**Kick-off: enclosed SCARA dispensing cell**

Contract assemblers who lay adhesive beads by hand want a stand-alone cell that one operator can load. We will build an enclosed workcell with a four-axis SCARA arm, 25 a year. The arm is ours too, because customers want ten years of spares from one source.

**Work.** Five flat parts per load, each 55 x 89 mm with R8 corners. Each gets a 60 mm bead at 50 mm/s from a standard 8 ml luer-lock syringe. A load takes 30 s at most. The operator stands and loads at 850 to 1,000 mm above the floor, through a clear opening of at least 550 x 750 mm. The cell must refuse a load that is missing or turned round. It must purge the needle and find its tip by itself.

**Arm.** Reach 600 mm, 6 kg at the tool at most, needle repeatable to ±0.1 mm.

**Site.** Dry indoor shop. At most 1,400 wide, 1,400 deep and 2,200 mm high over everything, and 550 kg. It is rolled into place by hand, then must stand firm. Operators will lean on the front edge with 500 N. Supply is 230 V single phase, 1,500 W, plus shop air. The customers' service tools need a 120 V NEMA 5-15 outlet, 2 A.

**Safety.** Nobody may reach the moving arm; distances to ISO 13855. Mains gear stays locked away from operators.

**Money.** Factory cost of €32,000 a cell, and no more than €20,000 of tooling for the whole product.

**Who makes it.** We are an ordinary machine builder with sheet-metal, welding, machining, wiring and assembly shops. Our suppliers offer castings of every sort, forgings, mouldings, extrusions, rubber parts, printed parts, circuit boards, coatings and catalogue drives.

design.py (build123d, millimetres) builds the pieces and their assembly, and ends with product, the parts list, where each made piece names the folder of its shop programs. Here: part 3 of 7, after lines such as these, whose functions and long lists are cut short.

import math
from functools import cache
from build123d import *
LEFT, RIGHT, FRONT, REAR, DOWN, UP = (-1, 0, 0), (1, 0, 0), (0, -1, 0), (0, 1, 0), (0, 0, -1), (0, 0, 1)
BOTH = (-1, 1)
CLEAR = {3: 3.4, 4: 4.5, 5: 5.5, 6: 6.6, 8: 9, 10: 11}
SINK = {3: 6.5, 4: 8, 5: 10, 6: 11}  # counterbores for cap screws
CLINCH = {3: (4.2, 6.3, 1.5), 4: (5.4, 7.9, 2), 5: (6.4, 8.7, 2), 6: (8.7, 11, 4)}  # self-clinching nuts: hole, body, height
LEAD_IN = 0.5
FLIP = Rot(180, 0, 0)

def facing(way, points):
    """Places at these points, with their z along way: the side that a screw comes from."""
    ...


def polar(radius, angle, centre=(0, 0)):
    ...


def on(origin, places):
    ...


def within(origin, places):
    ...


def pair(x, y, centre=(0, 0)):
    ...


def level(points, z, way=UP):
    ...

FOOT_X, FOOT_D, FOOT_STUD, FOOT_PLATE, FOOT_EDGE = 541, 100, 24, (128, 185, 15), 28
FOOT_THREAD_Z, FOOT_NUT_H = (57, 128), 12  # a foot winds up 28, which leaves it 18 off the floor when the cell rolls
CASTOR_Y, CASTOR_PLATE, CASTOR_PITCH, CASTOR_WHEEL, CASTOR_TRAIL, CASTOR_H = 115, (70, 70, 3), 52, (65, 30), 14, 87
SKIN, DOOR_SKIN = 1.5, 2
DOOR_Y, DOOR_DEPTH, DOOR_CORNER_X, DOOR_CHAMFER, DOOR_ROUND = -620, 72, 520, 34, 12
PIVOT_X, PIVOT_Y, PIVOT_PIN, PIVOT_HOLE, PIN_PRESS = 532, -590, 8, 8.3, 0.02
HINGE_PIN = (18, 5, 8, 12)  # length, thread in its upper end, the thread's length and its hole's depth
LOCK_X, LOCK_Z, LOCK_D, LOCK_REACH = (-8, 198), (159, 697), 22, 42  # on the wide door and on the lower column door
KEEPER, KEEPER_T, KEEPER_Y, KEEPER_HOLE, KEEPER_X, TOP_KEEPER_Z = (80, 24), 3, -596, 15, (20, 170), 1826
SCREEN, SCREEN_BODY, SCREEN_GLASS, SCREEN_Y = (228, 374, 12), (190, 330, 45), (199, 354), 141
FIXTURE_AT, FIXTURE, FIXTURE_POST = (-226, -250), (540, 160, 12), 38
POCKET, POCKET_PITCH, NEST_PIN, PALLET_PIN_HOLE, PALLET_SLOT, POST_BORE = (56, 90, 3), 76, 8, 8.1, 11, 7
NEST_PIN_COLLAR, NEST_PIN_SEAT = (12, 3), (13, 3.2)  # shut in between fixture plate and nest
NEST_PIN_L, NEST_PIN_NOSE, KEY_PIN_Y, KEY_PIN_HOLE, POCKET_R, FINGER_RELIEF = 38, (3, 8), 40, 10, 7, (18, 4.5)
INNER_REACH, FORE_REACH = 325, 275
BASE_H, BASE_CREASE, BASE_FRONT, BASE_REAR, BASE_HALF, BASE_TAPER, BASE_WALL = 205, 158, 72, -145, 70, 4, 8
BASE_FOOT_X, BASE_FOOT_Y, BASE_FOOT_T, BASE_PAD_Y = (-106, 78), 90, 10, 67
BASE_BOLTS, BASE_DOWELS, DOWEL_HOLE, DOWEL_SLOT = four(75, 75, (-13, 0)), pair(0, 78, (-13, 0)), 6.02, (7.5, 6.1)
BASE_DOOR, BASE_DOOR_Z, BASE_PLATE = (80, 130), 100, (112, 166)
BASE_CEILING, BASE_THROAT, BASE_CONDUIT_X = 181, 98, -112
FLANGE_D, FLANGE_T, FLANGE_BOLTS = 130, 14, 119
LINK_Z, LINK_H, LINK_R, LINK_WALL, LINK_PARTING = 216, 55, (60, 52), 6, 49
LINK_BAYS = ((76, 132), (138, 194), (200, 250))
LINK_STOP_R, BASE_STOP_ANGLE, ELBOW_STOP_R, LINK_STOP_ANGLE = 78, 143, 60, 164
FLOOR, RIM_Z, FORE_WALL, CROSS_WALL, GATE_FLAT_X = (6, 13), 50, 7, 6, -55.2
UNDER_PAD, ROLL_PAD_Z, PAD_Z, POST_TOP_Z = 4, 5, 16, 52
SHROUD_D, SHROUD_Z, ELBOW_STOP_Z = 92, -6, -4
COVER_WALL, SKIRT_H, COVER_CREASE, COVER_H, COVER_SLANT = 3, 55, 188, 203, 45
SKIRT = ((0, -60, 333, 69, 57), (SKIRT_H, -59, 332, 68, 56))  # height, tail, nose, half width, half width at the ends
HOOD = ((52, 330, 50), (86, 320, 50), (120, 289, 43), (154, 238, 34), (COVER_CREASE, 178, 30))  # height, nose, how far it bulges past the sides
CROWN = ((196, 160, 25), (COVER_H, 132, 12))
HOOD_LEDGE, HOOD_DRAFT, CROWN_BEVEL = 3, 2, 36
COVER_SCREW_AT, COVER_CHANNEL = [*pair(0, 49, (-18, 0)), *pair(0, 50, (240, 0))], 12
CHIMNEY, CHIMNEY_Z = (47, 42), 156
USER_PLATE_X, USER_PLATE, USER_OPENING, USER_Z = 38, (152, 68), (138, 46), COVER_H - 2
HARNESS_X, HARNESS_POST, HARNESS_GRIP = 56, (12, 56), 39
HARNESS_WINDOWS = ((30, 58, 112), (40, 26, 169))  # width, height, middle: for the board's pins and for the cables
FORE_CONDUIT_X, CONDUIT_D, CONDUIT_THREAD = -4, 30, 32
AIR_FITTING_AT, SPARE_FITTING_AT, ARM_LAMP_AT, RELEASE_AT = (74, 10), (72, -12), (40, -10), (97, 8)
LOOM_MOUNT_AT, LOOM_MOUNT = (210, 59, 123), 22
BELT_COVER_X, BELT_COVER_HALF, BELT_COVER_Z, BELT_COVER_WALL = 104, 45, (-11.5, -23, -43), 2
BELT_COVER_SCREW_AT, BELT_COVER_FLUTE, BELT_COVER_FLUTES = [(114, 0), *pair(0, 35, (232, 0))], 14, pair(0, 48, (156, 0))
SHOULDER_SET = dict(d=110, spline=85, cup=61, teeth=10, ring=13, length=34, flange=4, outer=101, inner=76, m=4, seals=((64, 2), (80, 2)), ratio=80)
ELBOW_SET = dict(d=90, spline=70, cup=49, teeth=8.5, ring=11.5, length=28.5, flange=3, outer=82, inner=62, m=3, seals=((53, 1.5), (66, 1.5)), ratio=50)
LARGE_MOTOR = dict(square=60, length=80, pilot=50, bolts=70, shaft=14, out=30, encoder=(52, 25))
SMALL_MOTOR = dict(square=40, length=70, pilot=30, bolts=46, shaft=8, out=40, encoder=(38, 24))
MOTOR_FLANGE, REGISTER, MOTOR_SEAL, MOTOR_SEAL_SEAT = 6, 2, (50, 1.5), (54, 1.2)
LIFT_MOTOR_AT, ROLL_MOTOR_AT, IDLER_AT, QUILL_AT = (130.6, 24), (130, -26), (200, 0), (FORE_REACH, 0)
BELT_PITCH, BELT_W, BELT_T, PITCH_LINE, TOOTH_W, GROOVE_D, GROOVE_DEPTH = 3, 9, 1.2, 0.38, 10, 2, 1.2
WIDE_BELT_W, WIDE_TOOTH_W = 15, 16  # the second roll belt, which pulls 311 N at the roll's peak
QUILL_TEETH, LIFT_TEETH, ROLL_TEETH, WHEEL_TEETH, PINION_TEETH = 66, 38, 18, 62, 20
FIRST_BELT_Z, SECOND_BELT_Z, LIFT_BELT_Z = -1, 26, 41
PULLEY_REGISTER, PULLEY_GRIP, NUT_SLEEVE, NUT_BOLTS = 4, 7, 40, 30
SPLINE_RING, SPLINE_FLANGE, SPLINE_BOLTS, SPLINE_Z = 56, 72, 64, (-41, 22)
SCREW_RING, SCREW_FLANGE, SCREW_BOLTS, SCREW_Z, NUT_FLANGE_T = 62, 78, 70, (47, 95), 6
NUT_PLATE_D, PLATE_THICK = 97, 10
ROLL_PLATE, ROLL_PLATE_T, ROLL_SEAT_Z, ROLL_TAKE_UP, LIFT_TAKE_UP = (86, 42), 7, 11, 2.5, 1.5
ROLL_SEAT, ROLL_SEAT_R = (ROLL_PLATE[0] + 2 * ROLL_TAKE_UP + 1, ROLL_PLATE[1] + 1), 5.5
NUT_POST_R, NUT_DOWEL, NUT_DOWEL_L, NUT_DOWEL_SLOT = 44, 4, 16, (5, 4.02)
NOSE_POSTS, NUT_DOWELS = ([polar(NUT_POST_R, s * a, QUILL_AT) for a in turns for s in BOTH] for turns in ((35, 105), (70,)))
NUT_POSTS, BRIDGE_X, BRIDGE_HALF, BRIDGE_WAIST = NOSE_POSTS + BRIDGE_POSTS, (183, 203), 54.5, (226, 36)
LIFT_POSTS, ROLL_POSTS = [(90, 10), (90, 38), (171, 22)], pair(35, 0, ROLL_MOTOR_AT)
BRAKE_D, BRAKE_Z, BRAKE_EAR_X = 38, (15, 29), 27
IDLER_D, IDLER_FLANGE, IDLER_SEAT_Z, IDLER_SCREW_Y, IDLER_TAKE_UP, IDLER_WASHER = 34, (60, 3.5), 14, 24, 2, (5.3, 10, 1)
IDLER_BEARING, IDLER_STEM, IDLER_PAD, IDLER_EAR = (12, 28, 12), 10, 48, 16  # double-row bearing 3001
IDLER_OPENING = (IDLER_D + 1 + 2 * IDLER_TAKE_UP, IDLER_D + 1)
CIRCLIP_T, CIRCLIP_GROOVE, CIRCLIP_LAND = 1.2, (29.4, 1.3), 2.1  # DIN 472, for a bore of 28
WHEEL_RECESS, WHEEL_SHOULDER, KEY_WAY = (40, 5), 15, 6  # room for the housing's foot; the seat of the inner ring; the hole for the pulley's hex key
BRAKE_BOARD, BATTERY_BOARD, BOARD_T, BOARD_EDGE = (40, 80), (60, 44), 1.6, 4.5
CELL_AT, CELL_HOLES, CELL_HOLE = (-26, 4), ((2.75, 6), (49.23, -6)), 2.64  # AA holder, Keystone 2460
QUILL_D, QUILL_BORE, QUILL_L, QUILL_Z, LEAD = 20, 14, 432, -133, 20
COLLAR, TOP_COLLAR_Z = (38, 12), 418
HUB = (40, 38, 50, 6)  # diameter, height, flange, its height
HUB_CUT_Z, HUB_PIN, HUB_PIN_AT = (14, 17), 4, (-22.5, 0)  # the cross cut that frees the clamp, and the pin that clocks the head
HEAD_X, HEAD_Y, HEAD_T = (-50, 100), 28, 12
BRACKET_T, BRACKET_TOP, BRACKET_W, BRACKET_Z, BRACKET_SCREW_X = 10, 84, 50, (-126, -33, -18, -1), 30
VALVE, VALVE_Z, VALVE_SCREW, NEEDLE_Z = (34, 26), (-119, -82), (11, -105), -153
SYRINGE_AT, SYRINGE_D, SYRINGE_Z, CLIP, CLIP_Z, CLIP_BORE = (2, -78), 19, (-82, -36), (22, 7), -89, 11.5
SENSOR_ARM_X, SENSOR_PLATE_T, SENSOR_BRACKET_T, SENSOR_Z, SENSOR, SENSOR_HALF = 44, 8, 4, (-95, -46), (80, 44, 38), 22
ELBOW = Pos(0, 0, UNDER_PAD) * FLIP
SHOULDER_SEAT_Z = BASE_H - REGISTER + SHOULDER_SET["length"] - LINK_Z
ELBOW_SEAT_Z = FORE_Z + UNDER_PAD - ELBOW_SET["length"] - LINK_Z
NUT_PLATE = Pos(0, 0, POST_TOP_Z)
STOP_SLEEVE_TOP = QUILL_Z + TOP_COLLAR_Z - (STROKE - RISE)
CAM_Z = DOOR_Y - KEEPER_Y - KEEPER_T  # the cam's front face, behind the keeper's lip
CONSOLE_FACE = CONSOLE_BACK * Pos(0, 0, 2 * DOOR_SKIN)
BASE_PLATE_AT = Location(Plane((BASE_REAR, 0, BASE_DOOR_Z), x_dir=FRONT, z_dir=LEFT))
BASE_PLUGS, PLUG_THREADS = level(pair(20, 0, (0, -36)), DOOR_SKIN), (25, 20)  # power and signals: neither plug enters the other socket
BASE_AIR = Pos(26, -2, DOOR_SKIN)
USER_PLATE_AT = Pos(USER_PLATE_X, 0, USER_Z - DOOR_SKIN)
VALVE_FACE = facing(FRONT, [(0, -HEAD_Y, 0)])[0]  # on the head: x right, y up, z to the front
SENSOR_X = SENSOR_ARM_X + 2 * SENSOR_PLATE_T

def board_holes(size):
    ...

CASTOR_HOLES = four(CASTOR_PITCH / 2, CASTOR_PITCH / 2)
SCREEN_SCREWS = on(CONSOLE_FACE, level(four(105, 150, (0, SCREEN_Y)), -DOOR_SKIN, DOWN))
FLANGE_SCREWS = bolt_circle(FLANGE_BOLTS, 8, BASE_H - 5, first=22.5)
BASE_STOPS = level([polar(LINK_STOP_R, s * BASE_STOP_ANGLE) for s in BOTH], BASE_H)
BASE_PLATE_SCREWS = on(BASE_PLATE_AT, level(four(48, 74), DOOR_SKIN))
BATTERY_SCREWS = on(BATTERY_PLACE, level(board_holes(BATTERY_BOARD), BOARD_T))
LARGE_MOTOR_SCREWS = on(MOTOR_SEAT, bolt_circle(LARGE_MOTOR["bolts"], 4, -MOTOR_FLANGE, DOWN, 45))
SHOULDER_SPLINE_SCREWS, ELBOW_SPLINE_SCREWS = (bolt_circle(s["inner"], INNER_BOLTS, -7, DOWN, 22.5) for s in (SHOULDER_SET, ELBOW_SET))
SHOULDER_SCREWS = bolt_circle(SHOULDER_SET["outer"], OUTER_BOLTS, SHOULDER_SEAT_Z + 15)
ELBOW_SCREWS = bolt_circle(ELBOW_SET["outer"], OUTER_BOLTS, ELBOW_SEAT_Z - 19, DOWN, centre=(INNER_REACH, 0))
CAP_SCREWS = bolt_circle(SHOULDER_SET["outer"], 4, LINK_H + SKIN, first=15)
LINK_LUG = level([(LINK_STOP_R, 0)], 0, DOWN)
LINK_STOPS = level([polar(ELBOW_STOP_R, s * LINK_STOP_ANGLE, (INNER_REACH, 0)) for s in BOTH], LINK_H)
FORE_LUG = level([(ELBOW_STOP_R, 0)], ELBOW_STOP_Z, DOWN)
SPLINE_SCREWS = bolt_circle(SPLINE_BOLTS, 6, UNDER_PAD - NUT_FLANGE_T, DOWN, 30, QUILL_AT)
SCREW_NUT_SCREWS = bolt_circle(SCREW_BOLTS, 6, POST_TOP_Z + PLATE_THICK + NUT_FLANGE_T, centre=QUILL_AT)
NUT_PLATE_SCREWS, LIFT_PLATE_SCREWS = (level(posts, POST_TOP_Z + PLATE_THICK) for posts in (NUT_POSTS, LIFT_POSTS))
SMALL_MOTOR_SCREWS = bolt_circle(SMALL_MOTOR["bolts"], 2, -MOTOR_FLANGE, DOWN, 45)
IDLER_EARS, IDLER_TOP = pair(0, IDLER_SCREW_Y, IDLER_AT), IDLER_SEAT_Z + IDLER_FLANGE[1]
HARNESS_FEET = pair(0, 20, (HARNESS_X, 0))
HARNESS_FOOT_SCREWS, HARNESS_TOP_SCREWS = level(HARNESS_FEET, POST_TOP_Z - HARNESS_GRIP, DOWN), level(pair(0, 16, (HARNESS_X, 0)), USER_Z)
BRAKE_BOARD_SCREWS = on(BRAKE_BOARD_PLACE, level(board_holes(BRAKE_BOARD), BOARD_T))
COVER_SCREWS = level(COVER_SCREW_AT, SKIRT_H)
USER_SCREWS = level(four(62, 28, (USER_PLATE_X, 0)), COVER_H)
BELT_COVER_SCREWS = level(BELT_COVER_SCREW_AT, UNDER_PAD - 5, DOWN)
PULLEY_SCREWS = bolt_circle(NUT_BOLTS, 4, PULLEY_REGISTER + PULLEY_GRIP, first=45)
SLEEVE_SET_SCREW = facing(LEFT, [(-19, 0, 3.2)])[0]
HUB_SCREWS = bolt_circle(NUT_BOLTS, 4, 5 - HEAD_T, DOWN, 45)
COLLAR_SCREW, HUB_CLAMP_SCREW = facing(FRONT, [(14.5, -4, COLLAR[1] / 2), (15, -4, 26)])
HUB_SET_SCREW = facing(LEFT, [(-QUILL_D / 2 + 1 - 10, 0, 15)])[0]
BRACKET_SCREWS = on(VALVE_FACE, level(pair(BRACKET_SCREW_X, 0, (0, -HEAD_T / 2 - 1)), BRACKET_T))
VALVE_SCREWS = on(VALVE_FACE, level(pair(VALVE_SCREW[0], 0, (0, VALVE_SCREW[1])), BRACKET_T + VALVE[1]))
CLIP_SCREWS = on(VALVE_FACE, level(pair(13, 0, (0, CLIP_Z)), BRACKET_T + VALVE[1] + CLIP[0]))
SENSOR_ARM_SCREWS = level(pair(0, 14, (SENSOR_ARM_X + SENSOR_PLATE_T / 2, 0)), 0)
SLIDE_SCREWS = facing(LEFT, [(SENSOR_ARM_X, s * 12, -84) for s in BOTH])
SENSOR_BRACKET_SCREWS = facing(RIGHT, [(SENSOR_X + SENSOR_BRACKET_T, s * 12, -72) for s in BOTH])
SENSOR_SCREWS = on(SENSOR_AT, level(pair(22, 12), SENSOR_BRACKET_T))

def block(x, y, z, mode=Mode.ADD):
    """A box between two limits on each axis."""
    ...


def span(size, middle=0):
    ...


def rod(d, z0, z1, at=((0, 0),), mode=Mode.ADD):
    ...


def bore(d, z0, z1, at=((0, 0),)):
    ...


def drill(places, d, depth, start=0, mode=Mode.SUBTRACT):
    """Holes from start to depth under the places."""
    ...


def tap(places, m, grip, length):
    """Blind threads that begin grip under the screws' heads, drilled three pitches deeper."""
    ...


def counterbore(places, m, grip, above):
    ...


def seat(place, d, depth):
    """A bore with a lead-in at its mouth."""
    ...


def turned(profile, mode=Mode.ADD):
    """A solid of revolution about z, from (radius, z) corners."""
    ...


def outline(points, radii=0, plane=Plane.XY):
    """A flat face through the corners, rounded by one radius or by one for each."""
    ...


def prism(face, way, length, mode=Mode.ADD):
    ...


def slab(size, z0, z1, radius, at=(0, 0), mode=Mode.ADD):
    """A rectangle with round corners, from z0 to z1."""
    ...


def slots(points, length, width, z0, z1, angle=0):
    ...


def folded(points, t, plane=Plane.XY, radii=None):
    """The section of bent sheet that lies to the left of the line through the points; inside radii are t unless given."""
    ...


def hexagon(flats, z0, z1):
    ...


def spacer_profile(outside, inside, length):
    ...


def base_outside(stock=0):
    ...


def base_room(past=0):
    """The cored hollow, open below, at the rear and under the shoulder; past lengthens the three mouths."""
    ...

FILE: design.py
def make_base():
    with BuildPart() as piece:
        add(base_outside())
        add(base_room(), mode=Mode.SUBTRACT)
        for s in BOTH:
            block((BASE_FOOT_X[0] - 1, BASE_FOOT_X[1] + 1), (s * BASE_PAD_Y, s * (BASE_FOOT_Y + 1)), (BASE_FOOT_T, BASE_FOOT_T + 4), Mode.SUBTRACT)
        seat(Pos(0, 0, BASE_H), FLANGE_D, FLANGE_T - REGISTER)
        tap(FLANGE_SCREWS, 4, FLANGE_T - REGISTER - 5, 8)
        tap(BASE_STOPS, 8, 0, 14)
        drill(BASE_PLATE_SCREWS, 4, DOOR_SKIN + BASE_WALL + 3)
        bore(CONDUIT_THREAD, BASE_CEILING - 1, BASE_H, [(BASE_CONDUIT_X, 0)])
        bore(CLEAR[8], 0, BASE_FOOT_T, BASE_BOLTS)
        bore(DOWEL_HOLE, 0, BASE_FOOT_T, BASE_DOWELS[:1])
        slots(BASE_DOWELS[1:], *DOWEL_SLOT, 0, BASE_FOOT_T, 90)
    return piece.part


def make_base_plate():
    with BuildPart() as piece:
        slab(BASE_PLATE, 0, DOOR_SKIN, 4)
        drill(within(BASE_PLATE_AT, BASE_PLATE_SCREWS), CLEAR[4], DOOR_SKIN)
        for place, d in zip(BASE_PLUGS, PLUG_THREADS):
            drill([place], d + 0.5, DOOR_SKIN)
        drill([BASE_AIR], 12.5, DOOR_SKIN)
        drill(within(BASE_PLATE_AT, BATTERY_SCREWS), 4.2, BOARD_T + 8 + DOOR_SKIN)
    return piece.part


def link_plan(z):
    """The inner link's plan at height z: two barrels and their tangents, drafted both ways from the parting."""
    inset = abs(z - LINK_PARTING) * math.tan(math.radians(1))
    angle = math.degrees(math.acos((LINK_R[0] - LINK_R[1]) / INNER_REACH))
    near, far = ([polar(r - inset, a, (x, 0)) for a in turn] for r, x, turn in ((LINK_R[0], 0, (angle, 180, -angle)), (LINK_R[1], INNER_REACH, (-angle, 0, angle))))
    with BuildSketch(Plane.XY.offset(z)) as plan:
        with BuildLine():
            ThreePointArc(*near)
            Line(near[2], far[0])
            ThreePointArc(*far)
            Line(far[2], near[0])
        make_face()
    return plan.sketch


def spun(corners, radii, at, mode):
    with BuildPart(mode=Mode.PRIVATE) as shape:
        revolve(outline(corners, radii, Plane.XZ), Axis.Z)
    with Locations(*at):
        add(shape.part, mode=mode)


def cup(d, z0, z1, at, draft=3):
    """A round cast pocket, d across at z0, that narrows toward z1 and is rounded there."""
    far = d / 2 - abs(z1 - z0) * math.tan(math.radians(draft))
    spun([(0, z0), (d / 2, z0), (far, z1), (0, z1)], [0, 0, 3, 0], at, Mode.SUBTRACT)


def boss(d, root, end, at, radius=2):
    """A round cast boss, d across at its root, with draft and a fillet into the floor."""
    way = math.copysign(1, end - root)
    far, toe, sunk = d / 2 - abs(end - root) * math.tan(math.radians(1.5)), d / 2 + radius + 0.2, root - way
    spun([(0, sunk), (toe, sunk), (toe, root), (d / 2, root), (far, end), (0, end)], [0, 0, 0, radius, 0, 0], at, Mode.ADD)


def post(d, root, end, at, mode=Mode.ADD):
    """A round cast post, d across at its root, with draft. Its seam lies toward the nearer side of the casting."""
    for x, y in at:
        with Locations(Pos(x, y, (root + end) / 2) * Rot(0, 0, math.copysign(90, y))):
            Cone(d / 2, d / 2 - (end - root) * math.tan(math.radians(1.5)), end - root, mode=mode)


def creases(shape, edges):
    """Those of the edges at which two faces meet at an angle."""
    sides = {edge: [face.normal_at(edge @ 0.5) for face in shape.faces() if edge in face.edges()] for edge in edges}
    return [edge for edge, normals in sides.items() if normals[0].get_angle(normals[-1]) > 20]


def link_casting(stock=0):
    """The link as cast: ribbed underneath, with a dome over the shoulder and one under the elbow."""
    with BuildPart() as body:
        loft([link_plan(z) for z in (-stock, LINK_PARTING, LINK_H)], ruled=True)
        fillet(body.faces().sort_by(Axis.Z)[-1].edges(), 2)
        for start, end in LINK_BAYS:
            for s in BOTH:
                rims = []
                for z in (-stock, LINK_PARTING - 0.5):
                    lean = z * math.tan(math.radians(1.5))
                    x0, x1 = start + lean + 12 * (start == LINK_BAYS[0][0]), end - lean
                    y0, y1 = (LINK_R[0] + (LINK_R[1] - LINK_R[0]) * x / INNER_REACH - LINK_WALL - lean for x in (x0, x1))
                    rims.append(outline([(x0, s * (2 + lean)), (x1, s * (2 + lean)), (x1, s * y1), (x0, s * y0)], 8, Plane.XY.offset(z)))
                with BuildPart(mode=Mode.SUBTRACT) as bay:
                    loft(rims, ruled=True)
                    fillet(bay.faces().sort_by(Axis.Z)[-1].edges(), 3)
        cup(74, SHOULDER_SEAT_Z - 5, LINK_PARTING - 2, [(0, 0)])
        cup(68, -stock, ELBOW_SEAT_Z - 10, [(INNER_REACH, 0)], draft=2)
        if stock:
            cup(SHOULDER_SET["d"] - 2 * stock, -stock, SHOULDER_SEAT_Z - stock, [(0, 0)])
    return body.part


def make_inner_link():
    with BuildPart() as piece:
        add(link_casting())
        seat(FLIP, SHOULDER_SET["d"], SHOULDER_SEAT_Z)
        seat(Pos(INNER_REACH, 0, LINK_H), ELBOW_SET["d"], LINK_H - ELBOW_SEAT_Z)
        counterbore(SHOULDER_SCREWS, 4, 15, LINK_H)
        counterbore(ELBOW_SCREWS, 3, 19, LINK_H)
        tap(CAP_SCREWS, 3, SKIN, 8)
        tap(LINK_LUG + LINK_STOPS, 8, 0, 14)
    return piece.part


def make_link_cap():
    with BuildPart() as piece:
        rod(2 * LINK_R[0] - 7, 0, SKIN)
        drill(within(Pos(0, 0, LINK_H), CAP_SCREWS), CLEAR[3], SKIN)
    return piece.part


def boat(row, inset=0.0):
    """The forearm's plan at one height: a square tail, bellied sides and a round nose."""
    z, tail, nose, half, end = row
    tail, nose, half, end = tail + inset, nose - inset, half - inset, end - inset
    belly = tail + 0.4 * (nose - tail)
    slope = math.atan((half - end) / (nose - belly))
    tip = (end - 1) / math.tan(math.pi / 4 - slope / 2)
    side = [(tail, end), (belly, half), (nose, end)]
    radii = [26 - inset, nose - tail, tip]
    return outline([*side, *[(x, -y) for x, y in side[::-1]]], [*radii, *radii[::-1]], Plane.XY.offset(z))


def hood(z, nose, bulge, wall=0, slope=0):
    """The hood's plan at one height: the skirt's sides, drafted and bevelled, closed by the arch of the nose."""
    inset = wall + HOOD_LEDGE + (z - HOOD[0][0]) * math.tan(math.radians(HOOD_DRAFT)) + max(z - COVER_CREASE, 0) * math.tan(math.radians(CROWN_BEVEL))
    _, tail, tip, half, end = SKIRT[1]
    belly, nose = tail + 0.4 * (tip - tail), nose - wall * math.hypot(1, slope)
    crease = (nose - bulge, half - inset - (half - end) * (nose - bulge - belly) / (tip - belly))
    side = [crease, (belly, half - inset), (tail + inset, end - inset)]
    radii = [250, 26 - inset]
    with BuildSketch(Plane.XY.offset(z)) as plan:
        with BuildLine():
            FilletPolyline(*side, *[(x, -y) for x, y in side[::-1]], radius=[*radii, *radii[::-1]])
            ThreePointArc((crease[0], -crease[1]), (nose, 0), crease)
        make_face()
    return plan.sketch


def cover_body(wall=0):
    """The cover's outside, or with wall the room in it."""
    slopes = [(a[1] - b[1]) / (b[0] - a[0]) for a, b in zip((HOOD[0], *HOOD[:-1]), (*HOOD[1:], HOOD[-1]))]
    with BuildPart() as body:
        loft([boat(SKIRT[0], wall), boat((SKIRT_H - wall, *SKIRT[1][1:]), wall)], ruled=True)
        loft([hood(*row, wall, slope) for row, slope in zip(HOOD, slopes)])
        loft([hood(*row, wall, slopes[-1]) for row in (HOOD[-1], *CROWN[:1 if wall else 2])])
    return body.part


def channels(radius, z0, mode):
    """The four upright channels over the cover's screws, which open to the sides."""
    with BuildSketch(Plane.XY.offset(z0)) as faces:
        with Locations(*[(x, y + math.copysign(18, y)) for x, y in COVER_SCREW_AT]):
            SlotCenterToCenter(30, 2 * radius, rotation=90)
    extrude(faces.sketch, COVER_H, mode=mode)


def cover_shell():
    with BuildPart() as piece:
        add(cover_body())
        with Locations((*QUILL_AT, (CHIMNEY_Z + 100) / 2)):
            Cone(CHIMNEY[0] / 2 + 2, CHIMNEY[0] / 2, CHIMNEY_Z - 100)
        block(span(LOOM_MOUNT, LOOM_MOUNT_AT[0]), (45, LOOM_MOUNT_AT[1]), span(LOOM_MOUNT, LOOM_MOUNT_AT[2]))
        with BuildPart(mode=Mode.SUBTRACT):
            add(cover_body(COVER_WALL))
            channels(COVER_CHANNEL + 2.5, POST_TOP_Z, Mode.SUBTRACT)
        channels(COVER_CHANNEL, SKIRT_H, Mode.SUBTRACT)
        bore(CHIMNEY[1], 90, CHIMNEY_Z, [QUILL_AT])
        slab((USER_PLATE[0] + 1, USER_PLATE[1] + 1), COVER_CREASE, USER_Z, 8.5, (USER_PLATE_X, 0), Mode.SUBTRACT)
        slab(USER_OPENING, COVER_CREASE, COVER_H, 8, (USER_PLATE_X, 0), Mode.SUBTRACT)
        drill(USER_SCREWS, CLEAR[3], COVER_H - USER_Z)
        drill(COVER_SCREWS, CLEAR[4], COVER_WALL)
    return piece.part


def make_forearm_cover():
    """It lifts off over the wired user plate and up the conduit. Drawn on the diagonal, as it lies in the printer."""
    with BuildPart() as piece:
        add(cover_shell(), rotation=(0, 0, COVER_SLANT))
    return piece.part


def make_user_plate():
    with BuildPart() as piece:
        slab(USER_PLATE, 0, DOOR_SKIN, 8)
        drill(within(USER_PLATE_AT, USER_SCREWS), CLINCH[3][0], COVER_H - USER_Z + DOOR_SKIN)
        drill(within(USER_PLATE_AT, HARNESS_TOP_SCREWS), CLEAR[5], DOOR_SKIN)
        for points, d in (([(FORE_CONDUIT_X, 0)], CONDUIT_THREAD + 0.5), ([AIR_FITTING_AT, SPARE_FITTING_AT, ARM_LAMP_AT, RELEASE_AT], 12.5)):
            drill(within(USER_PLATE_AT, level(points, USER_Z)), d, DOOR_SKIN)
    return piece.part

def make_harness_post():
    """Carries the user plate with the conduit, and the brake board, on the casting."""
    x = span(HARNESS_POST[0], HARNESS_X)
    with BuildPart() as piece:
        block(x, span(HARNESS_POST[1]), (POST_TOP_Z, USER_Z - DOOR_SKIN))
        with BuildSketch(Plane.YZ.offset(x[0])):
            for width, height, middle in HARNESS_WINDOWS:
                with Locations((0, middle)):
                    RectangleRounded(width, height, 6)
        extrude(amount=HARNESS_POST[0], mode=Mode.SUBTRACT)
        tap(HARNESS_FOOT_SCREWS, 5, HARNESS_GRIP, 12.5)
        tap(HARNESS_TOP_SCREWS, 5, DOOR_SKIN, 12)
        tap(BRAKE_BOARD_SCREWS, 3, BOARD_T, 6)
    return piece.part


def forearm_casting(stock=0):
    """A deep tray with a cross wall, pads, and posts that run into its rim; stock raises the faces that are machined."""
    def rim(z, inset, way):
        return boat((z, *SKIRT[1][1:]), inset + way * (z - FLOOR[0]) * math.tan(math.radians(1.5)))

    half, lean = CROSS_WALL / 2, (RIM_Z - FLOOR[1]) * math.tan(math.radians(1.5))
    cross_wall = [(HARNESS_X + x, z) for x, z in ((-half - lean, FLOOR[1]), (half + lean, FLOOR[1]), (half, RIM_Z), (-half, RIM_Z))]
    wall_posts = ((16, HARNESS_FEET), (14, NUT_POSTS + NUT_DOWELS), (13, COVER_SCREW_AT))
    with BuildPart() as body:
        prism(boat((FLOOR[0], *SKIRT[1][1:])), UP, RIM_Z - FLOOR[0])
        with BuildPart(mode=Mode.SUBTRACT) as trays:
            loft([rim(FLOOR[1], COVER_WALL + FORE_WALL + 3, -1), rim(RIM_Z, COVER_WALL + FORE_WALL + 3, -1)], ruled=True)
            extrude(outline(cross_wall, plane=Plane.XZ), SKIRT[1][3], both=True, mode=Mode.SUBTRACT)
            for d, points in wall_posts:
                post(d, FLOOR[1], RIM_Z, points, Mode.SUBTRACT)
            fillet(creases(trays.part, trays.edges().filter_by_position(Axis.Z, FLOOR[1] + 1, RIM_Z - 1)), 3.5)
            fillet(trays.edges().group_by(Axis.Z)[0], 3)
        for d, points in wall_posts:
            post(d - 2 * lean - 0.2, RIM_Z, POST_TOP_Z + stock, points)
        for d, top, points in ((86, PAD_Z, [(0, 0)]), (14, POST_TOP_Z, LIFT_POSTS)):
            boss(d, FLOOR[1], top + stock, points)
        for d, top, points in ((12, PAD_Z, BELT_COVER_SCREW_AT), (18, PAD_Z + 2, [(ELBOW_STOP_R, 0)]), (IDLER_PAD, PAD_Z, [IDLER_AT]), (IDLER_EAR, PAD_Z, IDLER_EARS)):
            boss(d, FLOOR[1], top, points)
        loft([rim(z, COVER_WALL + 1, 1) for z in (FLOOR[0] - 1, POST_TOP_Z + 5)], ruled=True, mode=Mode.INTERSECT)
        with BuildSketch(Plane.XY.offset(FLOOR[0])) as gate:  # the land from which the gate is milled off
            with Locations((GATE_FLAT_X - max(stock, 1), 0)):
                Rectangle(8, 56, align=(Align.MIN, Align.CENTER))
        extrude(gate.sketch, 26, taper=1.5)
        for d, low, points in ((SHROUD_D, SHROUD_Z, [(0, 0)]), (18, ELBOW_STOP_Z, [(ELBOW_STOP_R, 0)]), (SPLINE_FLANGE + 4, UNDER_PAD, [QUILL_AT]), (10, UNDER_PAD, BELT_COVER_SCREW_AT)):
            boss(d, FLOOR[0], low - stock, points)
        boss(10, FLOOR[0], ROLL_PAD_Z - stock, ROLL_POSTS, radius=0.9)
    return body.part


def make_forearm():
    with BuildPart() as piece:
        add(forearm_casting())
        block((GATE_FLAT_X - 5, GATE_FLAT_X), span(120), (0, RIM_Z), Mode.SUBTRACT)
        seat(Pos(0, 0, SHROUD_Z) * FLIP, ELBOW_SET["spline"], UNDER_PAD - SHROUD_Z)
        bore(MOTOR_SEAL_SEAT[0], PAD_Z - MOTOR_SEAL_SEAT[1], PAD_Z)
        seat(Pos(0, 0, PAD_Z - MOTOR_SEAL_SEAT[1]), LARGE_MOTOR["pilot"], PAD_Z - UNDER_PAD)
        seat(Pos(*QUILL_AT, UNDER_PAD) * FLIP, SPLINE_RING, PAD_Z)
        bore(30, SHROUD_Z, PAD_Z, [ROLL_MOTOR_AT])
        slab(ROLL_SEAT, ROLL_SEAT_Z, PAD_Z + 1, ROLL_SEAT_R, ROLL_MOTOR_AT, Mode.SUBTRACT)  # sunk, so that the belt runs close to the motor's bearing
        bore(IDLER_PAD + 3, IDLER_SEAT_Z, PAD_Z + 1, [IDLER_AT])
        bore(IDLER_EAR + 4, IDLER_SEAT_Z, PAD_Z + 1, IDLER_EARS)
        slots([IDLER_AT], *IDLER_OPENING, 0, PAD_Z)
        counterbore(HARNESS_FOOT_SCREWS, 5, HARNESS_GRIP, 8)
        counterbore(on(ELBOW, ELBOW_SPLINE_SCREWS), 3, 7, 5)
        tap(on(ELBOW, LARGE_MOTOR_SCREWS), 4, MOTOR_FLANGE, 7.5)
        drill(SPLINE_SCREWS, 4, NUT_FLANGE_T + FLOOR[1] - UNDER_PAD)
        bore(5, FLOOR[0], IDLER_SEAT_Z, IDLER_EARS)
        drill(BELT_COVER_SCREWS, 3, 5 + PAD_Z - UNDER_PAD)
        tap(FORE_LUG, 8, 0, 14)
        tap(NUT_PLATE_SCREWS + LIFT_PLATE_SCREWS, 4, PLATE_THICK, 12)
        bore(NUT_DOWEL - PIN_PRESS, POST_TOP_Z - NUT_DOWEL_L / 2, POST_TOP_Z, NUT_DOWELS)
        bore(NUT_DOWEL - 0.2, POST_TOP_Z - NUT_DOWEL_L / 2 - 3, POST_TOP_Z, NUT_DOWELS)
        drill(facing(REAR, [(IDLER_AT[0], SKIRT[1][3], SECOND_BELT_Z + pulley_set_screws(WIDE_TOOTH_W)[0].position.Z)]), KEY_WAY, 30)
        bore(4, ROLL_PAD_Z, ROLL_SEAT_Z, ROLL_POSTS)
        tap(COVER_SCREWS, 4, COVER_WALL, 12)
    return piece.part


def belt_cover_body(wall=0):
    """The blue cover under the forearm: a flat tray over the first roll belt, stepping down round the spline nut."""
    def plan(start, half, nose, z):
        r = nose - wall
        corners = [(start + wall, half - wall), (start + wall, wall - half), (FORE_REACH + r, -r), (FORE_REACH + r, r)]
        return outline(corners, [12 - wall, 12 - wall, r - 3, r - 3], Plane.XY.offset(z))

    tray, step, nose = (z + wall for z in BELT_COVER_Z)
    with BuildPart() as body:
        loft([plan(BELT_COVER_X, BELT_COVER_HALF + 1, 44, FLOOR[0]), plan(BELT_COVER_X + 1, BELT_COVER_HALF, 43, tray)], ruled=True)
        bore(BELT_COVER_FLUTE + 2 * wall, tray, FLOOR[0], BELT_COVER_FLUTES)
        loft([plan(196, 41, 42, tray), plan(212, 38, 40, step)], ruled=True)
        with Locations((*QUILL_AT, (step + nose) / 2)):
            Cone(28 - wall, 30 - wall, step - nose)
    return body.part


def make_belt_cover():
    with BuildPart() as piece:
        add(belt_cover_body())
        add(belt_cover_body(BELT_COVER_WALL), mode=Mode.SUBTRACT)
        with BuildPart():
            rod(10, BELT_COVER_Z[1], UNDER_PAD, BELT_COVER_SCREW_AT)
            add(belt_cover_body(BELT_COVER_WALL / 2), mode=Mode.INTERSECT)
        counterbore(BELT_COVER_SCREWS, 3, 5, 30)
        bore(NUT_SLEEVE + 2, BELT_COVER_Z[2], BELT_COVER_Z[1], [QUILL_AT])
    return piece.part


# ================================================================ arm: drive parts
FLANGE_R, SEAL_FLOOR = FLANGE_D / 2 - 0.07, MOTOR_SEAL_SEAT[1] - FLANGE_T
FLANGE_PROFILE = [(15, -REGISTER), (SHOULDER_SET["spline"] / 2, -REGISTER), (SHOULDER_SET["spline"] / 2, -LEAD_IN), (SHOULDER_SET["spline"] / 2 + LEAD_IN, 0),
                  (FLANGE_R - LEAD_IN, 0), (FLANGE_R, -LEAD_IN), (FLANGE_R, REGISTER - FLANGE_T + LEAD_IN), (FLANGE_R - LEAD_IN, REGISTER - FLANGE_T),
                  (BASE_THROAT / 2 - 2, REGISTER - FLANGE_T), (BASE_THROAT / 2 - 2, -FLANGE_T), (MOTOR_SEAL_SEAT[0] / 2, -FLANGE_T), (MOTOR_SEAL_SEAT[0] / 2, SEAL_FLOOR),
                  (LARGE_MOTOR["pilot"] / 2 + LEAD_IN, SEAL_FLOOR), (LARGE_MOTOR["pilot"] / 2, SEAL_FLOOR + LEAD_IN), (LARGE_MOTOR["pilot"] / 2, 3.5 - FLANGE_T), (15, 3.5 - FLANGE_T)]


def make_motor_flange():
    with BuildPart() as piece:
        turned(FLANGE_PROFILE)
        counterbore(within(Pos(0, 0, BASE_H), FLANGE_SCREWS), 4, FLANGE_T, 5)
        counterbore(on(Pos(0, 0, -REGISTER), SHOULDER_SPLINE_SCREWS), 4, 7, 5)
        tap(on(Pos(0, 0, -REGISTER), LARGE_MOTOR_SCREWS), 4, MOTOR_FLANGE, 7.5)
    return piece.part


def tip_radius(teeth):
    """Over the teeth of a GT3 pulley of 3 mm pitch."""
    return round(teeth * BELT_PITCH / (2 * math.pi) - PITCH_LINE, 2)


def grooves(teeth, z0, z1):
    with BuildSketch(Plane.XY.offset(z0)) as faces:
        with PolarLocations(tip_radius(teeth) - GROOVE_DEPTH + GROOVE_D, teeth):
            SlotOverall(2 * GROOVE_D, GROOVE_D)
    extrude(faces.sketch, z1 - z0, mode=Mode.SUBTRACT)


QUILL_PULLEY_PROFILE = [(QUILL_D / 2 + 1, PULLEY_REGISTER), (NUT_SLEEVE / 2, PULLEY_REGISTER), (NUT_SLEEVE / 2, LEAD_IN), (NUT_SLEEVE / 2 + LEAD_IN, 0),
                        (tip_radius(QUILL_TEETH), 0), (tip_radius(QUILL_TEETH), WIDE_TOOTH_W), (QUILL_D / 2 + 1, WIDE_TOOTH_W)]


def make_quill_pulley():
    with BuildPart() as piece:
        turned(QUILL_PULLEY_PROFILE)
        grooves(QUILL_TEETH, 0, WIDE_TOOTH_W)
        counterbore(PULLEY_SCREWS, 3, PULLEY_GRIP, WIDE_TOOTH_W - PULLEY_REGISTER - PULLEY_GRIP)
    return piece.part


WHEEL_Z, STEM_TOP, BEARING_TOP = span(TOOTH_W, FIRST_BELT_Z), SECOND_BELT_Z + WIDE_TOOTH_W / 2 + 8, UNDER_PAD + IDLER_BEARING[2]
STEM_R, JOURNAL_R = IDLER_STEM / 2 - 0.005, IDLER_BEARING[0] / 2 + 0.004  # k6 under the bearing
IDLER_PROFILE = [(0, WHEEL_Z[0]), (tip_radius(WHEEL_TEETH), WHEEL_Z[0]), (tip_radius(WHEEL_TEETH), UNDER_PAD), (JOURNAL_R, UNDER_PAD),
                 (JOURNAL_R, BEARING_TOP - 1.5), (STEM_R, BEARING_TOP - 0.5), (STEM_R, STEM_TOP - LEAD_IN), (STEM_R - LEAD_IN, STEM_TOP), (0, STEM_TOP)]
FLAT_DEPTH, STEM_FLAT_L = 0.5, 8
MOTOR_FLAT, STEM_FLAT = SMALL_MOTOR["shaft"] / 2 - FLAT_DEPTH, IDLER_STEM / 2 - FLAT_DEPTH


def make_idler_wheel():
    with BuildPart() as piece:
        turned(IDLER_PROFILE)
        grooves(WHEEL_TEETH, *WHEEL_Z)
        with BuildSketch(Plane.XY.offset(UNDER_PAD)):
            Circle(WHEEL_RECESS[0] / 2)
            Circle(WHEEL_SHOULDER / 2, mode=Mode.SUBTRACT)
        extrude(amount=-WHEEL_RECESS[1], mode=Mode.SUBTRACT)
        block((STEM_FLAT, IDLER_STEM), span(IDLER_STEM), (STEM_TOP - STEM_FLAT_L, STEM_TOP), Mode.SUBTRACT)
    return piece.part


BEARING_R, HOUSING_LIP_R = IDLER_BEARING[1] / 2 - 0.005, 12.5  # K7 seat; a sleeve backs the inner ring through the lip while the wheel is pressed in
CIRCLIP_Z = (UNDER_PAD - CIRCLIP_GROOVE[1], UNDER_PAD)
HOUSING_FOOT = CIRCLIP_Z[0] - CIRCLIP_LAND
HOUSING_PROFILE = [(BEARING_R + 0.3, HOUSING_FOOT), (IDLER_D / 2 - LEAD_IN, HOUSING_FOOT), (IDLER_D / 2, HOUSING_FOOT + LEAD_IN), (IDLER_D / 2, IDLER_SEAT_Z), (IDLER_FLANGE[0] / 2, IDLER_SEAT_Z),
                   (IDLER_FLANGE[0] / 2, IDLER_TOP), (HOUSING_LIP_R, IDLER_TOP), (HOUSING_LIP_R, BEARING_TOP), (BEARING_R, BEARING_TOP), (BEARING_R, HOUSING_FOOT + 0.3)]
HOUSING_FLAT = IDLER_D / 2 + 1


def make_idler_housing():
    """It slides in its slots to tension the second roll belt; the roll plate then tensions the first. The bearing lies between its lip and a circlip."""
    with BuildPart() as piece:
        turned(HOUSING_PROFILE)
        bore(CIRCLIP_GROOVE[0], *CIRCLIP_Z)
        for s in BOTH:
            block((s * HOUSING_FLAT, s * IDLER_FLANGE[0]), span(IDLER_FLANGE[0]), (IDLER_SEAT_Z, IDLER_TOP), Mode.SUBTRACT)
        slots(pair(0, IDLER_SCREW_Y), CLEAR[5] + 2 * IDLER_TAKE_UP, CLEAR[5], IDLER_SEAT_Z, IDLER_TOP)
    return piece.part


def motor_plate(corners, thick, posts, motor_at, take_up):
    """A small motor's plate about its axis, with slots to tension the belt."""
    with BuildPart() as piece:
        prism(outline(corners, 5), DOWN, thick)
        seat(Pos(), SMALL_MOTOR["pilot"], thick)
        drill(on(FLIP, SMALL_MOTOR_SCREWS), 4, MOTOR_FLANGE + thick)
        slots([(x - motor_at[0], y - motor_at[1]) for x, y in posts], CLEAR[4] + 2 * take_up, CLEAR[4], -thick, 0)
    return piece.part


def make_lift_plate():
    with BuildPart() as piece:
        add(motor_plate([(-48, -22), (49, -22), (49, 4), (26, 23), (-48, 23)], PLATE_THICK, LIFT_POSTS, LIFT_MOTOR_AT, LIFT_TAKE_UP))
        bore(3, -PLATE_THICK, 0, pair(BRAKE_EAR_X, 0))
    return piece.part


def make_roll_plate():
    x, y = ROLL_PLATE[0] / 2, ROLL_PLATE[1] / 2
    return motor_plate([(-x, -y), (x, -y), (x, y), (-x, y)], ROLL_PLATE_T, ROLL_POSTS, ROLL_MOTOR_AT, ROLL_TAKE_UP)


def make_nut_plate():
    """Two dowels hold the screw nut in line with the spline nut. Its tail ties the forearm's rims together, and has holes over the idler's screws."""
    side, radii = [*[(x, BRIDGE_HALF) for x in BRIDGE_X], BRIDGE_WAIST, (FORE_REACH, BRIDGE_WAIST[1])], [3, 10, 10, 0]
    with BuildPart() as piece:
        with BuildSketch() as plan:
            add(outline([*side, *[(x, -y) for x, y in side[::-1]]], radii + radii[::-1]))
            with Locations(QUILL_AT):
                Circle(NUT_PLATE_D / 2)
            fillet(plan.vertices().filter_by_position(Axis.X, BRIDGE_WAIST[0] + 10, FORE_REACH), 9)
        extrude(amount=PLATE_THICK)
        seat(Pos(*QUILL_AT, PLATE_THICK), SCREW_RING, PLATE_THICK)
        drill(within(NUT_PLATE, SCREW_NUT_SCREWS), 4, NUT_FLANGE_T + PLATE_THICK)
        drill(within(NUT_PLATE, NUT_PLATE_SCREWS), CLEAR[4], PLATE_THICK)
        bore(SINK[5], 0, PLATE_THICK, IDLER_EARS)
        bore(NUT_DOWEL_SLOT[1], 0, PLATE_THICK, NUT_DOWELS[:1])
        slots(NUT_DOWELS[1:], *NUT_DOWEL_SLOT, 0, PLATE_THICK, 90)
    return piece.part


BRAKE_SPACER_PROFILE = spacer_profile(8, CLEAR[3], POST_TOP_Z - BRAKE_Z[1])


def make_brake_spacer():
    with BuildPart() as piece:
        turned(BRAKE_SPACER_PROFILE)
    return piece.part


PULLEY_HUB_TOP, MOTOR_SHOULDER = TOOTH_W / 2 + 8, 2.5
PULLEY_SPACER_PROFILE = spacer_profile(10.5, SMALL_MOTOR["shaft"] + 0.1, ROLL_SEAT_Z + ROLL_PLATE_T - MOTOR_SHOULDER - FIRST_BELT_Z - PULLEY_HUB_TOP)


def make_pulley_spacer():
    """Between the roll motor's shoulder and its pulley, which so ends flush with the shaft, 2.5 over the belt cover's floor."""
    with BuildPart() as piece:
        turned(PULLEY_SPACER_PROFILE)
    return piece.part


SLEEVE_L = STOP_SLEEVE_TOP - SCREW_Z[1]
SLEEVE_PROFILE = [(15.5, 0), (18.5, 0), (19, LEAD_IN), (19, SLEEVE_L - LEAD_IN), (18.5, SLEEVE_L), (11, SLEEVE_L), (11, 6.5), (15.02, 6.5), (15.02, LEAD_IN)]


def make_stop_sleeve():
    """Sits on the screw nut and takes the upper collar at the end of the stroke."""
    with BuildPart() as piece:
        turned(SLEEVE_PROFILE)
        drill([SLEEVE_SET_SCREW], 3, 5, -1)
    return piece.part


def board(size):
    with BuildPart() as piece:
        slab(size, 0, BOARD_T, 2)
        bore(3.2, 0, BOARD_T, board_holes(size))
    return piece.part


def make_battery_board():
    with BuildPart() as piece:
        add(board(BATTERY_BOARD))
        bore(CELL_HOLE, 0, BOARD_T, [(CELL_AT[0] + x, CELL_AT[1] + y) for x, y in CELL_HOLES])
    return piece.part


def make_brake_board():
    return board(BRAKE_BOARD)


# ================================================================ quill collars and head
SLIT, QUILL_FIT = 1.5, QUILL_D / 2 + 0.01
COLLAR_PROFILE = [(QUILL_FIT, LEAD_IN), (QUILL_FIT + LEAD_IN, 0), *spacer_profile(COLLAR[0], 0, COLLAR[1])[1:-1], (QUILL_FIT + LEAD_IN, COLLAR[1]), (QUILL_FIT, COLLAR[1] - LEAD_IN)]
HUB_PILOT = HUB[2] / 2 - 0.02
HUB_PROFILE = [(QUILL_BORE / 2, -REGISTER), (HUB_PILOT - LEAD_IN, -REGISTER), (HUB_PILOT, LEAD_IN - REGISTER), (HUB_PILOT, HUB[3]), (HUB[0] / 2, HUB[3]), (HUB[0] / 2, HUB[1] - LEAD_IN),
               (HUB[0] / 2 - LEAD_IN, HUB[1]), (QUILL_FIT + LEAD_IN, HUB[1]), (QUILL_FIT, HUB[1] - LEAD_IN), (QUILL_FIT, 0), (QUILL_BORE / 2, 0)]
HUB_PIN_SLOT = HUB_PIN + 0.04


def slit_clamp(screw, m, heights):
    """A saw cut on the +x side, and the screw across it."""
    grip = -screw.position.Y
    block((0, 30), span(SLIT), heights, Mode.SUBTRACT)
    drill([screw], m, 30, grip)
    counterbore([screw], m, grip, 20)
    block((screw.position.X, 30), (-grip - 20, -grip), span(SINK[m], screw.position.Z), Mode.SUBTRACT)


def make_collar():
    with BuildPart() as piece:
        turned(COLLAR_PROFILE)
        slit_clamp(COLLAR_SCREW, 4, (0, COLLAR[1]))
    return piece.part


def make_tool_hub():
    """Only the band above the cross cut is slit; the whole flange pilots in the head plate."""
    with BuildPart() as piece:
        turned(HUB_PROFILE)
        block((0, HUB[0]), span(HUB[2]), HUB_CUT_Z, Mode.SUBTRACT)
        slit_clamp(HUB_CLAMP_SCREW, 4, (HUB_CUT_Z[1], HUB[1]))
        slots([(HUB_PIN_AT[0] - 3, 0)], 6 + HUB_PIN_SLOT, HUB_PIN_SLOT, -REGISTER, HUB[3])
        tap(HUB_SCREWS, 4, HEAD_T - 5 - REGISTER, 12.2)
        drill([HUB_SET_SCREW], 5, 11, -2)
    return piece.part


def make_head_plate():
    x0, x1 = HEAD_X
    with BuildPart() as piece:
        prism(outline([(x0, 8 - HEAD_Y), (x0 + 8, -HEAD_Y), (x1 - 8, -HEAD_Y), (x1, 8 - HEAD_Y), (x1, HEAD_Y), (x0, HEAD_Y)]), DOWN, HEAD_T)
        bore(QUILL_BORE, -HEAD_T, 0)
        seat(Pos(), HUB[2], REGISTER)
        bore(HUB_PIN - PIN_PRESS, -HEAD_T, 0, [HUB_PIN_AT])
        counterbore(HUB_SCREWS, 4, HEAD_T, 5)
        drill(SENSOR_ARM_SCREWS, CLEAR[4], HEAD_T)
        tap(BRACKET_SCREWS, 5, BRACKET_T, 12)
    return piece.part


def make_valve_bracket():
    low, waist, shoulder, top = BRACKET_Z
    side = [(BRACKET_W / 2, low), (BRACKET_W / 2, waist), (BRACKET_TOP / 2, shoulder), (BRACKET_TOP / 2, top)]
    with BuildPart() as piece:
        prism(outline([*side, *[(-x, y) for x, y in side[::-1]]], [2, 8, 2, 2, 2, 2, 8, 2]), UP, BRACKET_T)
        drill(within(VALVE_FACE, BRACKET_SCREWS), CLEAR[5], BRACKET_T)
        drill(within(VALVE_FACE, VALVE_SCREWS), 4, VALVE[1] + BRACKET_T)
    return piece.part


def make_syringe_clip():
    back = -HEAD_Y - BRACKET_T - VALVE[1]
    with BuildPart() as piece:
        block(span(VALVE[0]), (back - CLIP[0], back), span(CLIP[1], CLIP_Z))
        bore(CLIP_BORE, *span(CLIP[1], CLIP_Z), [SYRINGE_AT])
        drill(CLIP_SCREWS, CLEAR[3], CLIP[0])
    return piece.part


def make_sensor_arm():
    x = (SENSOR_ARM_X, SENSOR_ARM_X + SENSOR_PLATE_T)
    with BuildPart() as piece:
        block(x, span(2 * SENSOR_HALF + 4), (SENSOR_Z[0], -HEAD_T))
        tap(SENSOR_ARM_SCREWS, 4, HEAD_T, 10)
        drill(SLIDE_SCREWS, CLEAR[4], SENSOR_PLATE_T)
    return piece.part


def make_sensor_block():
    with BuildPart() as piece:
        block((SENSOR_X - SENSOR_PLATE_T, SENSOR_X), span(2 * SENSOR_HALF + 4), (SENSOR_Z[0], SENSOR_Z[1] - 9))
        drill(SLIDE_SCREWS, 4, 2 * SENSOR_PLATE_T)
        drill(SENSOR_BRACKET_SCREWS, 4, SENSOR_BRACKET_T + SENSOR_PLATE_T)
    return piece.part


def make_sensor_bracket():
    with BuildPart() as piece:
        extrude(folded([(SENSOR_X + SENSOR[0], SENSOR_Z[1]), (SENSOR_X, SENSOR_Z[1]), (SENSOR_X, SENSOR_Z[0] + 14)], SENSOR_BRACKET_T, Plane.XZ), SENSOR_HALF, both=True)
        drill(SENSOR_BRACKET_SCREWS, CLEAR[4], SENSOR_BRACKET_T)
        drill(SENSOR_SCREWS, CLEAR[3], SENSOR_BRACKET_T)
    return piece.part


# ================================================================ standard parts
CAP_HEAD = {3: 5.5, 4: 7, 5: 8.5, 6: 10, 8: 13, 10: 16}
BUTTON_HEAD = {3: (5.7, 1.65), 3.5: (7, 2.6), 4: (7.6, 2.2), 5: (9.5, 2.75), 6: (10.5, 3.3)}


@cache
def make_screw(name):
    """A socket screw by its standard's name, such as ISO4762 M4x12."""
    standard, size = name.split()
    m, length = map(float, size.lstrip("M").split("x"))
    with BuildPart() as piece:
        if standard == "ISO4762":
            head, top = CAP_HEAD[m] / 2, m
            crown = [(head, 0), (head, 0.9 * m), (head - 0.1 * m, m)]
        elif standard == "ISO4026":
            top, crown = 0, []
        else:
            head, top = BUTTON_HEAD[m][0] / 2, BUTTON_HEAD[m][1]
            crown = [(head, 0), (head, 0.15 * top), (0.82 * head, 0.6 * top), (0.45 * head, top)]
        turned([(0, -length), (0.38 * m, -length), (m / 2, 0.12 * m - length), (m / 2, 0), *crown, (0, top)])
        with BuildSketch(Plane.XY.offset(top)):
            RegularPolygon(m * (0.4 if standard == "ISO4762" else 0.27), 6, major_radius=False)
        extrude(amount=-max(0.55 * top, 1.2), mode=Mode.SUBTRACT)
    return piece.part


def make_hex_screw(m, length, flats, head):
    with BuildPart() as piece:
        rod(m, -length, 0)
        hexagon(flats, 0, head)
    return piece.part


def make_earth_stud():
    with BuildPart() as piece:
        turned([(0, 0), (9, 0), (9, 2), (4, 2), (4, 16), (0, 16)])
        hexagon(13, 4, 10.5)
    return piece.part


@cache
def make_ring(inside, outside, z0, z1):
    """A washer, bush, insert or bearing ring."""
    with BuildPart() as piece:
        rod(outside, z0, z1)
        bore(inside, z0, z1)
    return piece.part


@cache
def make_nut(thread, flats, height):
    with BuildPart() as piece:
        hexagon(flats, 0, height)
        bore(thread, 0, height)
    return piece.part


@cache
def make_pin(d, length):
    with BuildPart() as piece:
        turned([(0, 0), (0.4 * d, 0), (d / 2, 0.1 * d), (d / 2, length - 0.1 * d), (0.4 * d, length), (0, length)])
    return piece.part


def make_hinge_pin():
    """Threaded in its upper end, for the screw that keeps a column door on."""
    r, (length, m, _, depth) = PIVOT_PIN / 2, HINGE_PIN
    with BuildPart() as piece:
        turned([(0, 0), (0.8 * r, 0), (r, 0.2 * r), (r, length - LEAD_IN), (r - LEAD_IN, length), (0, length)])
        bore(m, length - depth, length)
    return piece.part


def make_nest_pin():
    r, (tip, nose) = NEST_PIN / 2, NEST_PIN_NOSE
    with BuildPart() as piece:
        turned([(0, 0), (r - LEAD_IN, 0), (r, LEAD_IN), (r, NEST_PIN_L - nose), (r - 0.6, NEST_PIN_L - nose / 2), (tip / 2, NEST_PIN_L), (0, NEST_PIN_L)])
        rod(NEST_PIN_COLLAR[0], FIXTURE[2], FIXTURE[2] + NEST_PIN_COLLAR[1])
    return piece.part


def make_circlip():  # DIN 472, as it sits in its groove
    r, eyes = CIRCLIP_GROOVE[0] / 2, [polar(11.8, s * 24) for s in BOTH]
    with BuildPart() as piece:
        with BuildSketch():
            Circle(r)
            with Locations((0.6, 0)):
                Circle(r - 2.3, mode=Mode.SUBTRACT)
            add(outline([(0, 0), polar(2 * r, -24), polar(2 * r, 24)]), mode=Mode.SUBTRACT)
            with Locations(*eyes):
                Circle(2.1)
                Circle(1, mode=Mode.SUBTRACT)
        extrude(amount=CIRCLIP_T)
    return piece.part


def make_o_ring(inside, cord):
    with BuildPart() as piece:
        Torus((inside + cord) / 2, cord / 2)
    return piece.part


def barrel(thread, length, head, hole=0):
    """A part that goes through a panel: a threaded barrel under z = 0, and the head's (radius, z) outline above."""
    turned([(hole / 2, -length), (thread / 2, -length), (thread / 2, 0), *head, (hole / 2, head[-1][1])])


# ================================================================ bought units of the cabinet
def make_foot():
    with BuildPart() as piece:
        turned([(0, 0), (FOOT_D / 2, 0), (FOOT_D / 2, 9), (FOOT_D / 2 - 3, 11), (19, 22), (0, 22)])
        hexagon(36, 22, 38)
        hexagon(36, 41, 56)
        rod(FOOT_STUD, 22, FOOT_THREAD_Z[1])
    return piece.part


CASTOR_AXLE = facing(REAR, [(CASTOR_TRAIL, 0, CASTOR_WHEEL[0] / 2 - CASTOR_H)])


def make_castor():  # the swivel's race is not drawn
    axle, half = CASTOR_AXLE[0].position, CASTOR_WHEEL[1] / 2 + 1
    with BuildPart() as piece:
        slab(CASTOR_PLATE, -CASTOR_PLATE[2], 0, 6)
        bore(CLEAR[6], -CASTOR_PLATE[2], 0, CASTOR_HOLES)
        rod(48, -14, -CASTOR_PLATE[2])
        for y in (half + 3, -half):
            prism(outline([(-15, -12), (axle.X - 8, axle.Z - 9), (axle.X + 10, axle.Z - 9), (15, -12)], 3, Plane.XZ.offset(-y)), FRONT, 3)
        drill(CASTOR_AXLE, 10, half + 5, -half - 5, Mode.ADD)
    return piece.part


def make_castor_wheel():
    with BuildPart() as piece:
        drill(CASTOR_AXLE, CASTOR_WHEEL[0], *span(CASTOR_WHEEL[1])[::-1], Mode.ADD)
        fillet(piece.edges().filter_by(GeomType.CIRCLE), 4)
        drill(CASTOR_AXLE, 18, *span(CASTOR_WHEEL[1] + 1.9)[::-1], Mode.ADD)
        drill(CASTOR_AXLE, 10.06, *span(CASTOR_WHEEL[0])[::-1])
    return piece.part


def make_buffer(squeeze=0):
    with BuildPart() as piece:
        barrel(6, 8, [(8, 0), (8, KEEPER_Y - DOOR_Y - DOOR_SKIN + squeeze)])
    return piece.part


def make_lock_body():  # flats on barrel and hole, which keep it from turning, are not drawn
    with BuildPart() as piece:
        barrel(LOCK_D, 20, [(14, 0), (14, 2), (12, 4)], 14)
    return piece.part


def make_lock_barrel():
    with BuildPart() as piece:
        turned([(0, CAM_Z), (8, CAM_Z), (8, -20.05), (6.95, -20.05), (6.95, 4.05), (8, 4.05), (8, 5), (0, 5)])
        block(span(8), span(8), (CAM_Z - KEEPER_T + 0.2, CAM_Z))
        block(span(2), span(11), (1, 5), Mode.SUBTRACT)
        bore(5, CAM_Z - KEEPER_T, CAM_Z + 8)
    return piece.part


def make_panel_pc():
    with BuildPart() as piece:
        slab(SCREEN, 0, SCREEN[2], 9)
        chamfer(piece.faces().sort_by(Axis.Z)[-1].edges(), 3)
        slab(SCREEN_BODY, -SCREEN_BODY[2], 0, 4)
        slab((SCREEN_GLASS[0] + 3, SCREEN_GLASS[1] + 3), SCREEN[2] - 1, SCREEN[2], 2, mode=Mode.SUBTRACT)
        drill(within(CONSOLE_FACE * Pos(0, SCREEN_Y), SCREEN_SCREWS), 4, 10)
    return piece.part


def make_screen_glass():
    with BuildPart() as piece:
        slab(SCREEN_GLASS, SCREEN[2] - 1, SCREEN[2], 1)
    return piece.part


def make_stop_button():
    with BuildPart() as piece:
        barrel(22, 16, [(14.5, 0), (14.5, 12), (11, 12), (11, 18), (20, 20), (20, 31), (17, 35)])
    return piece.part
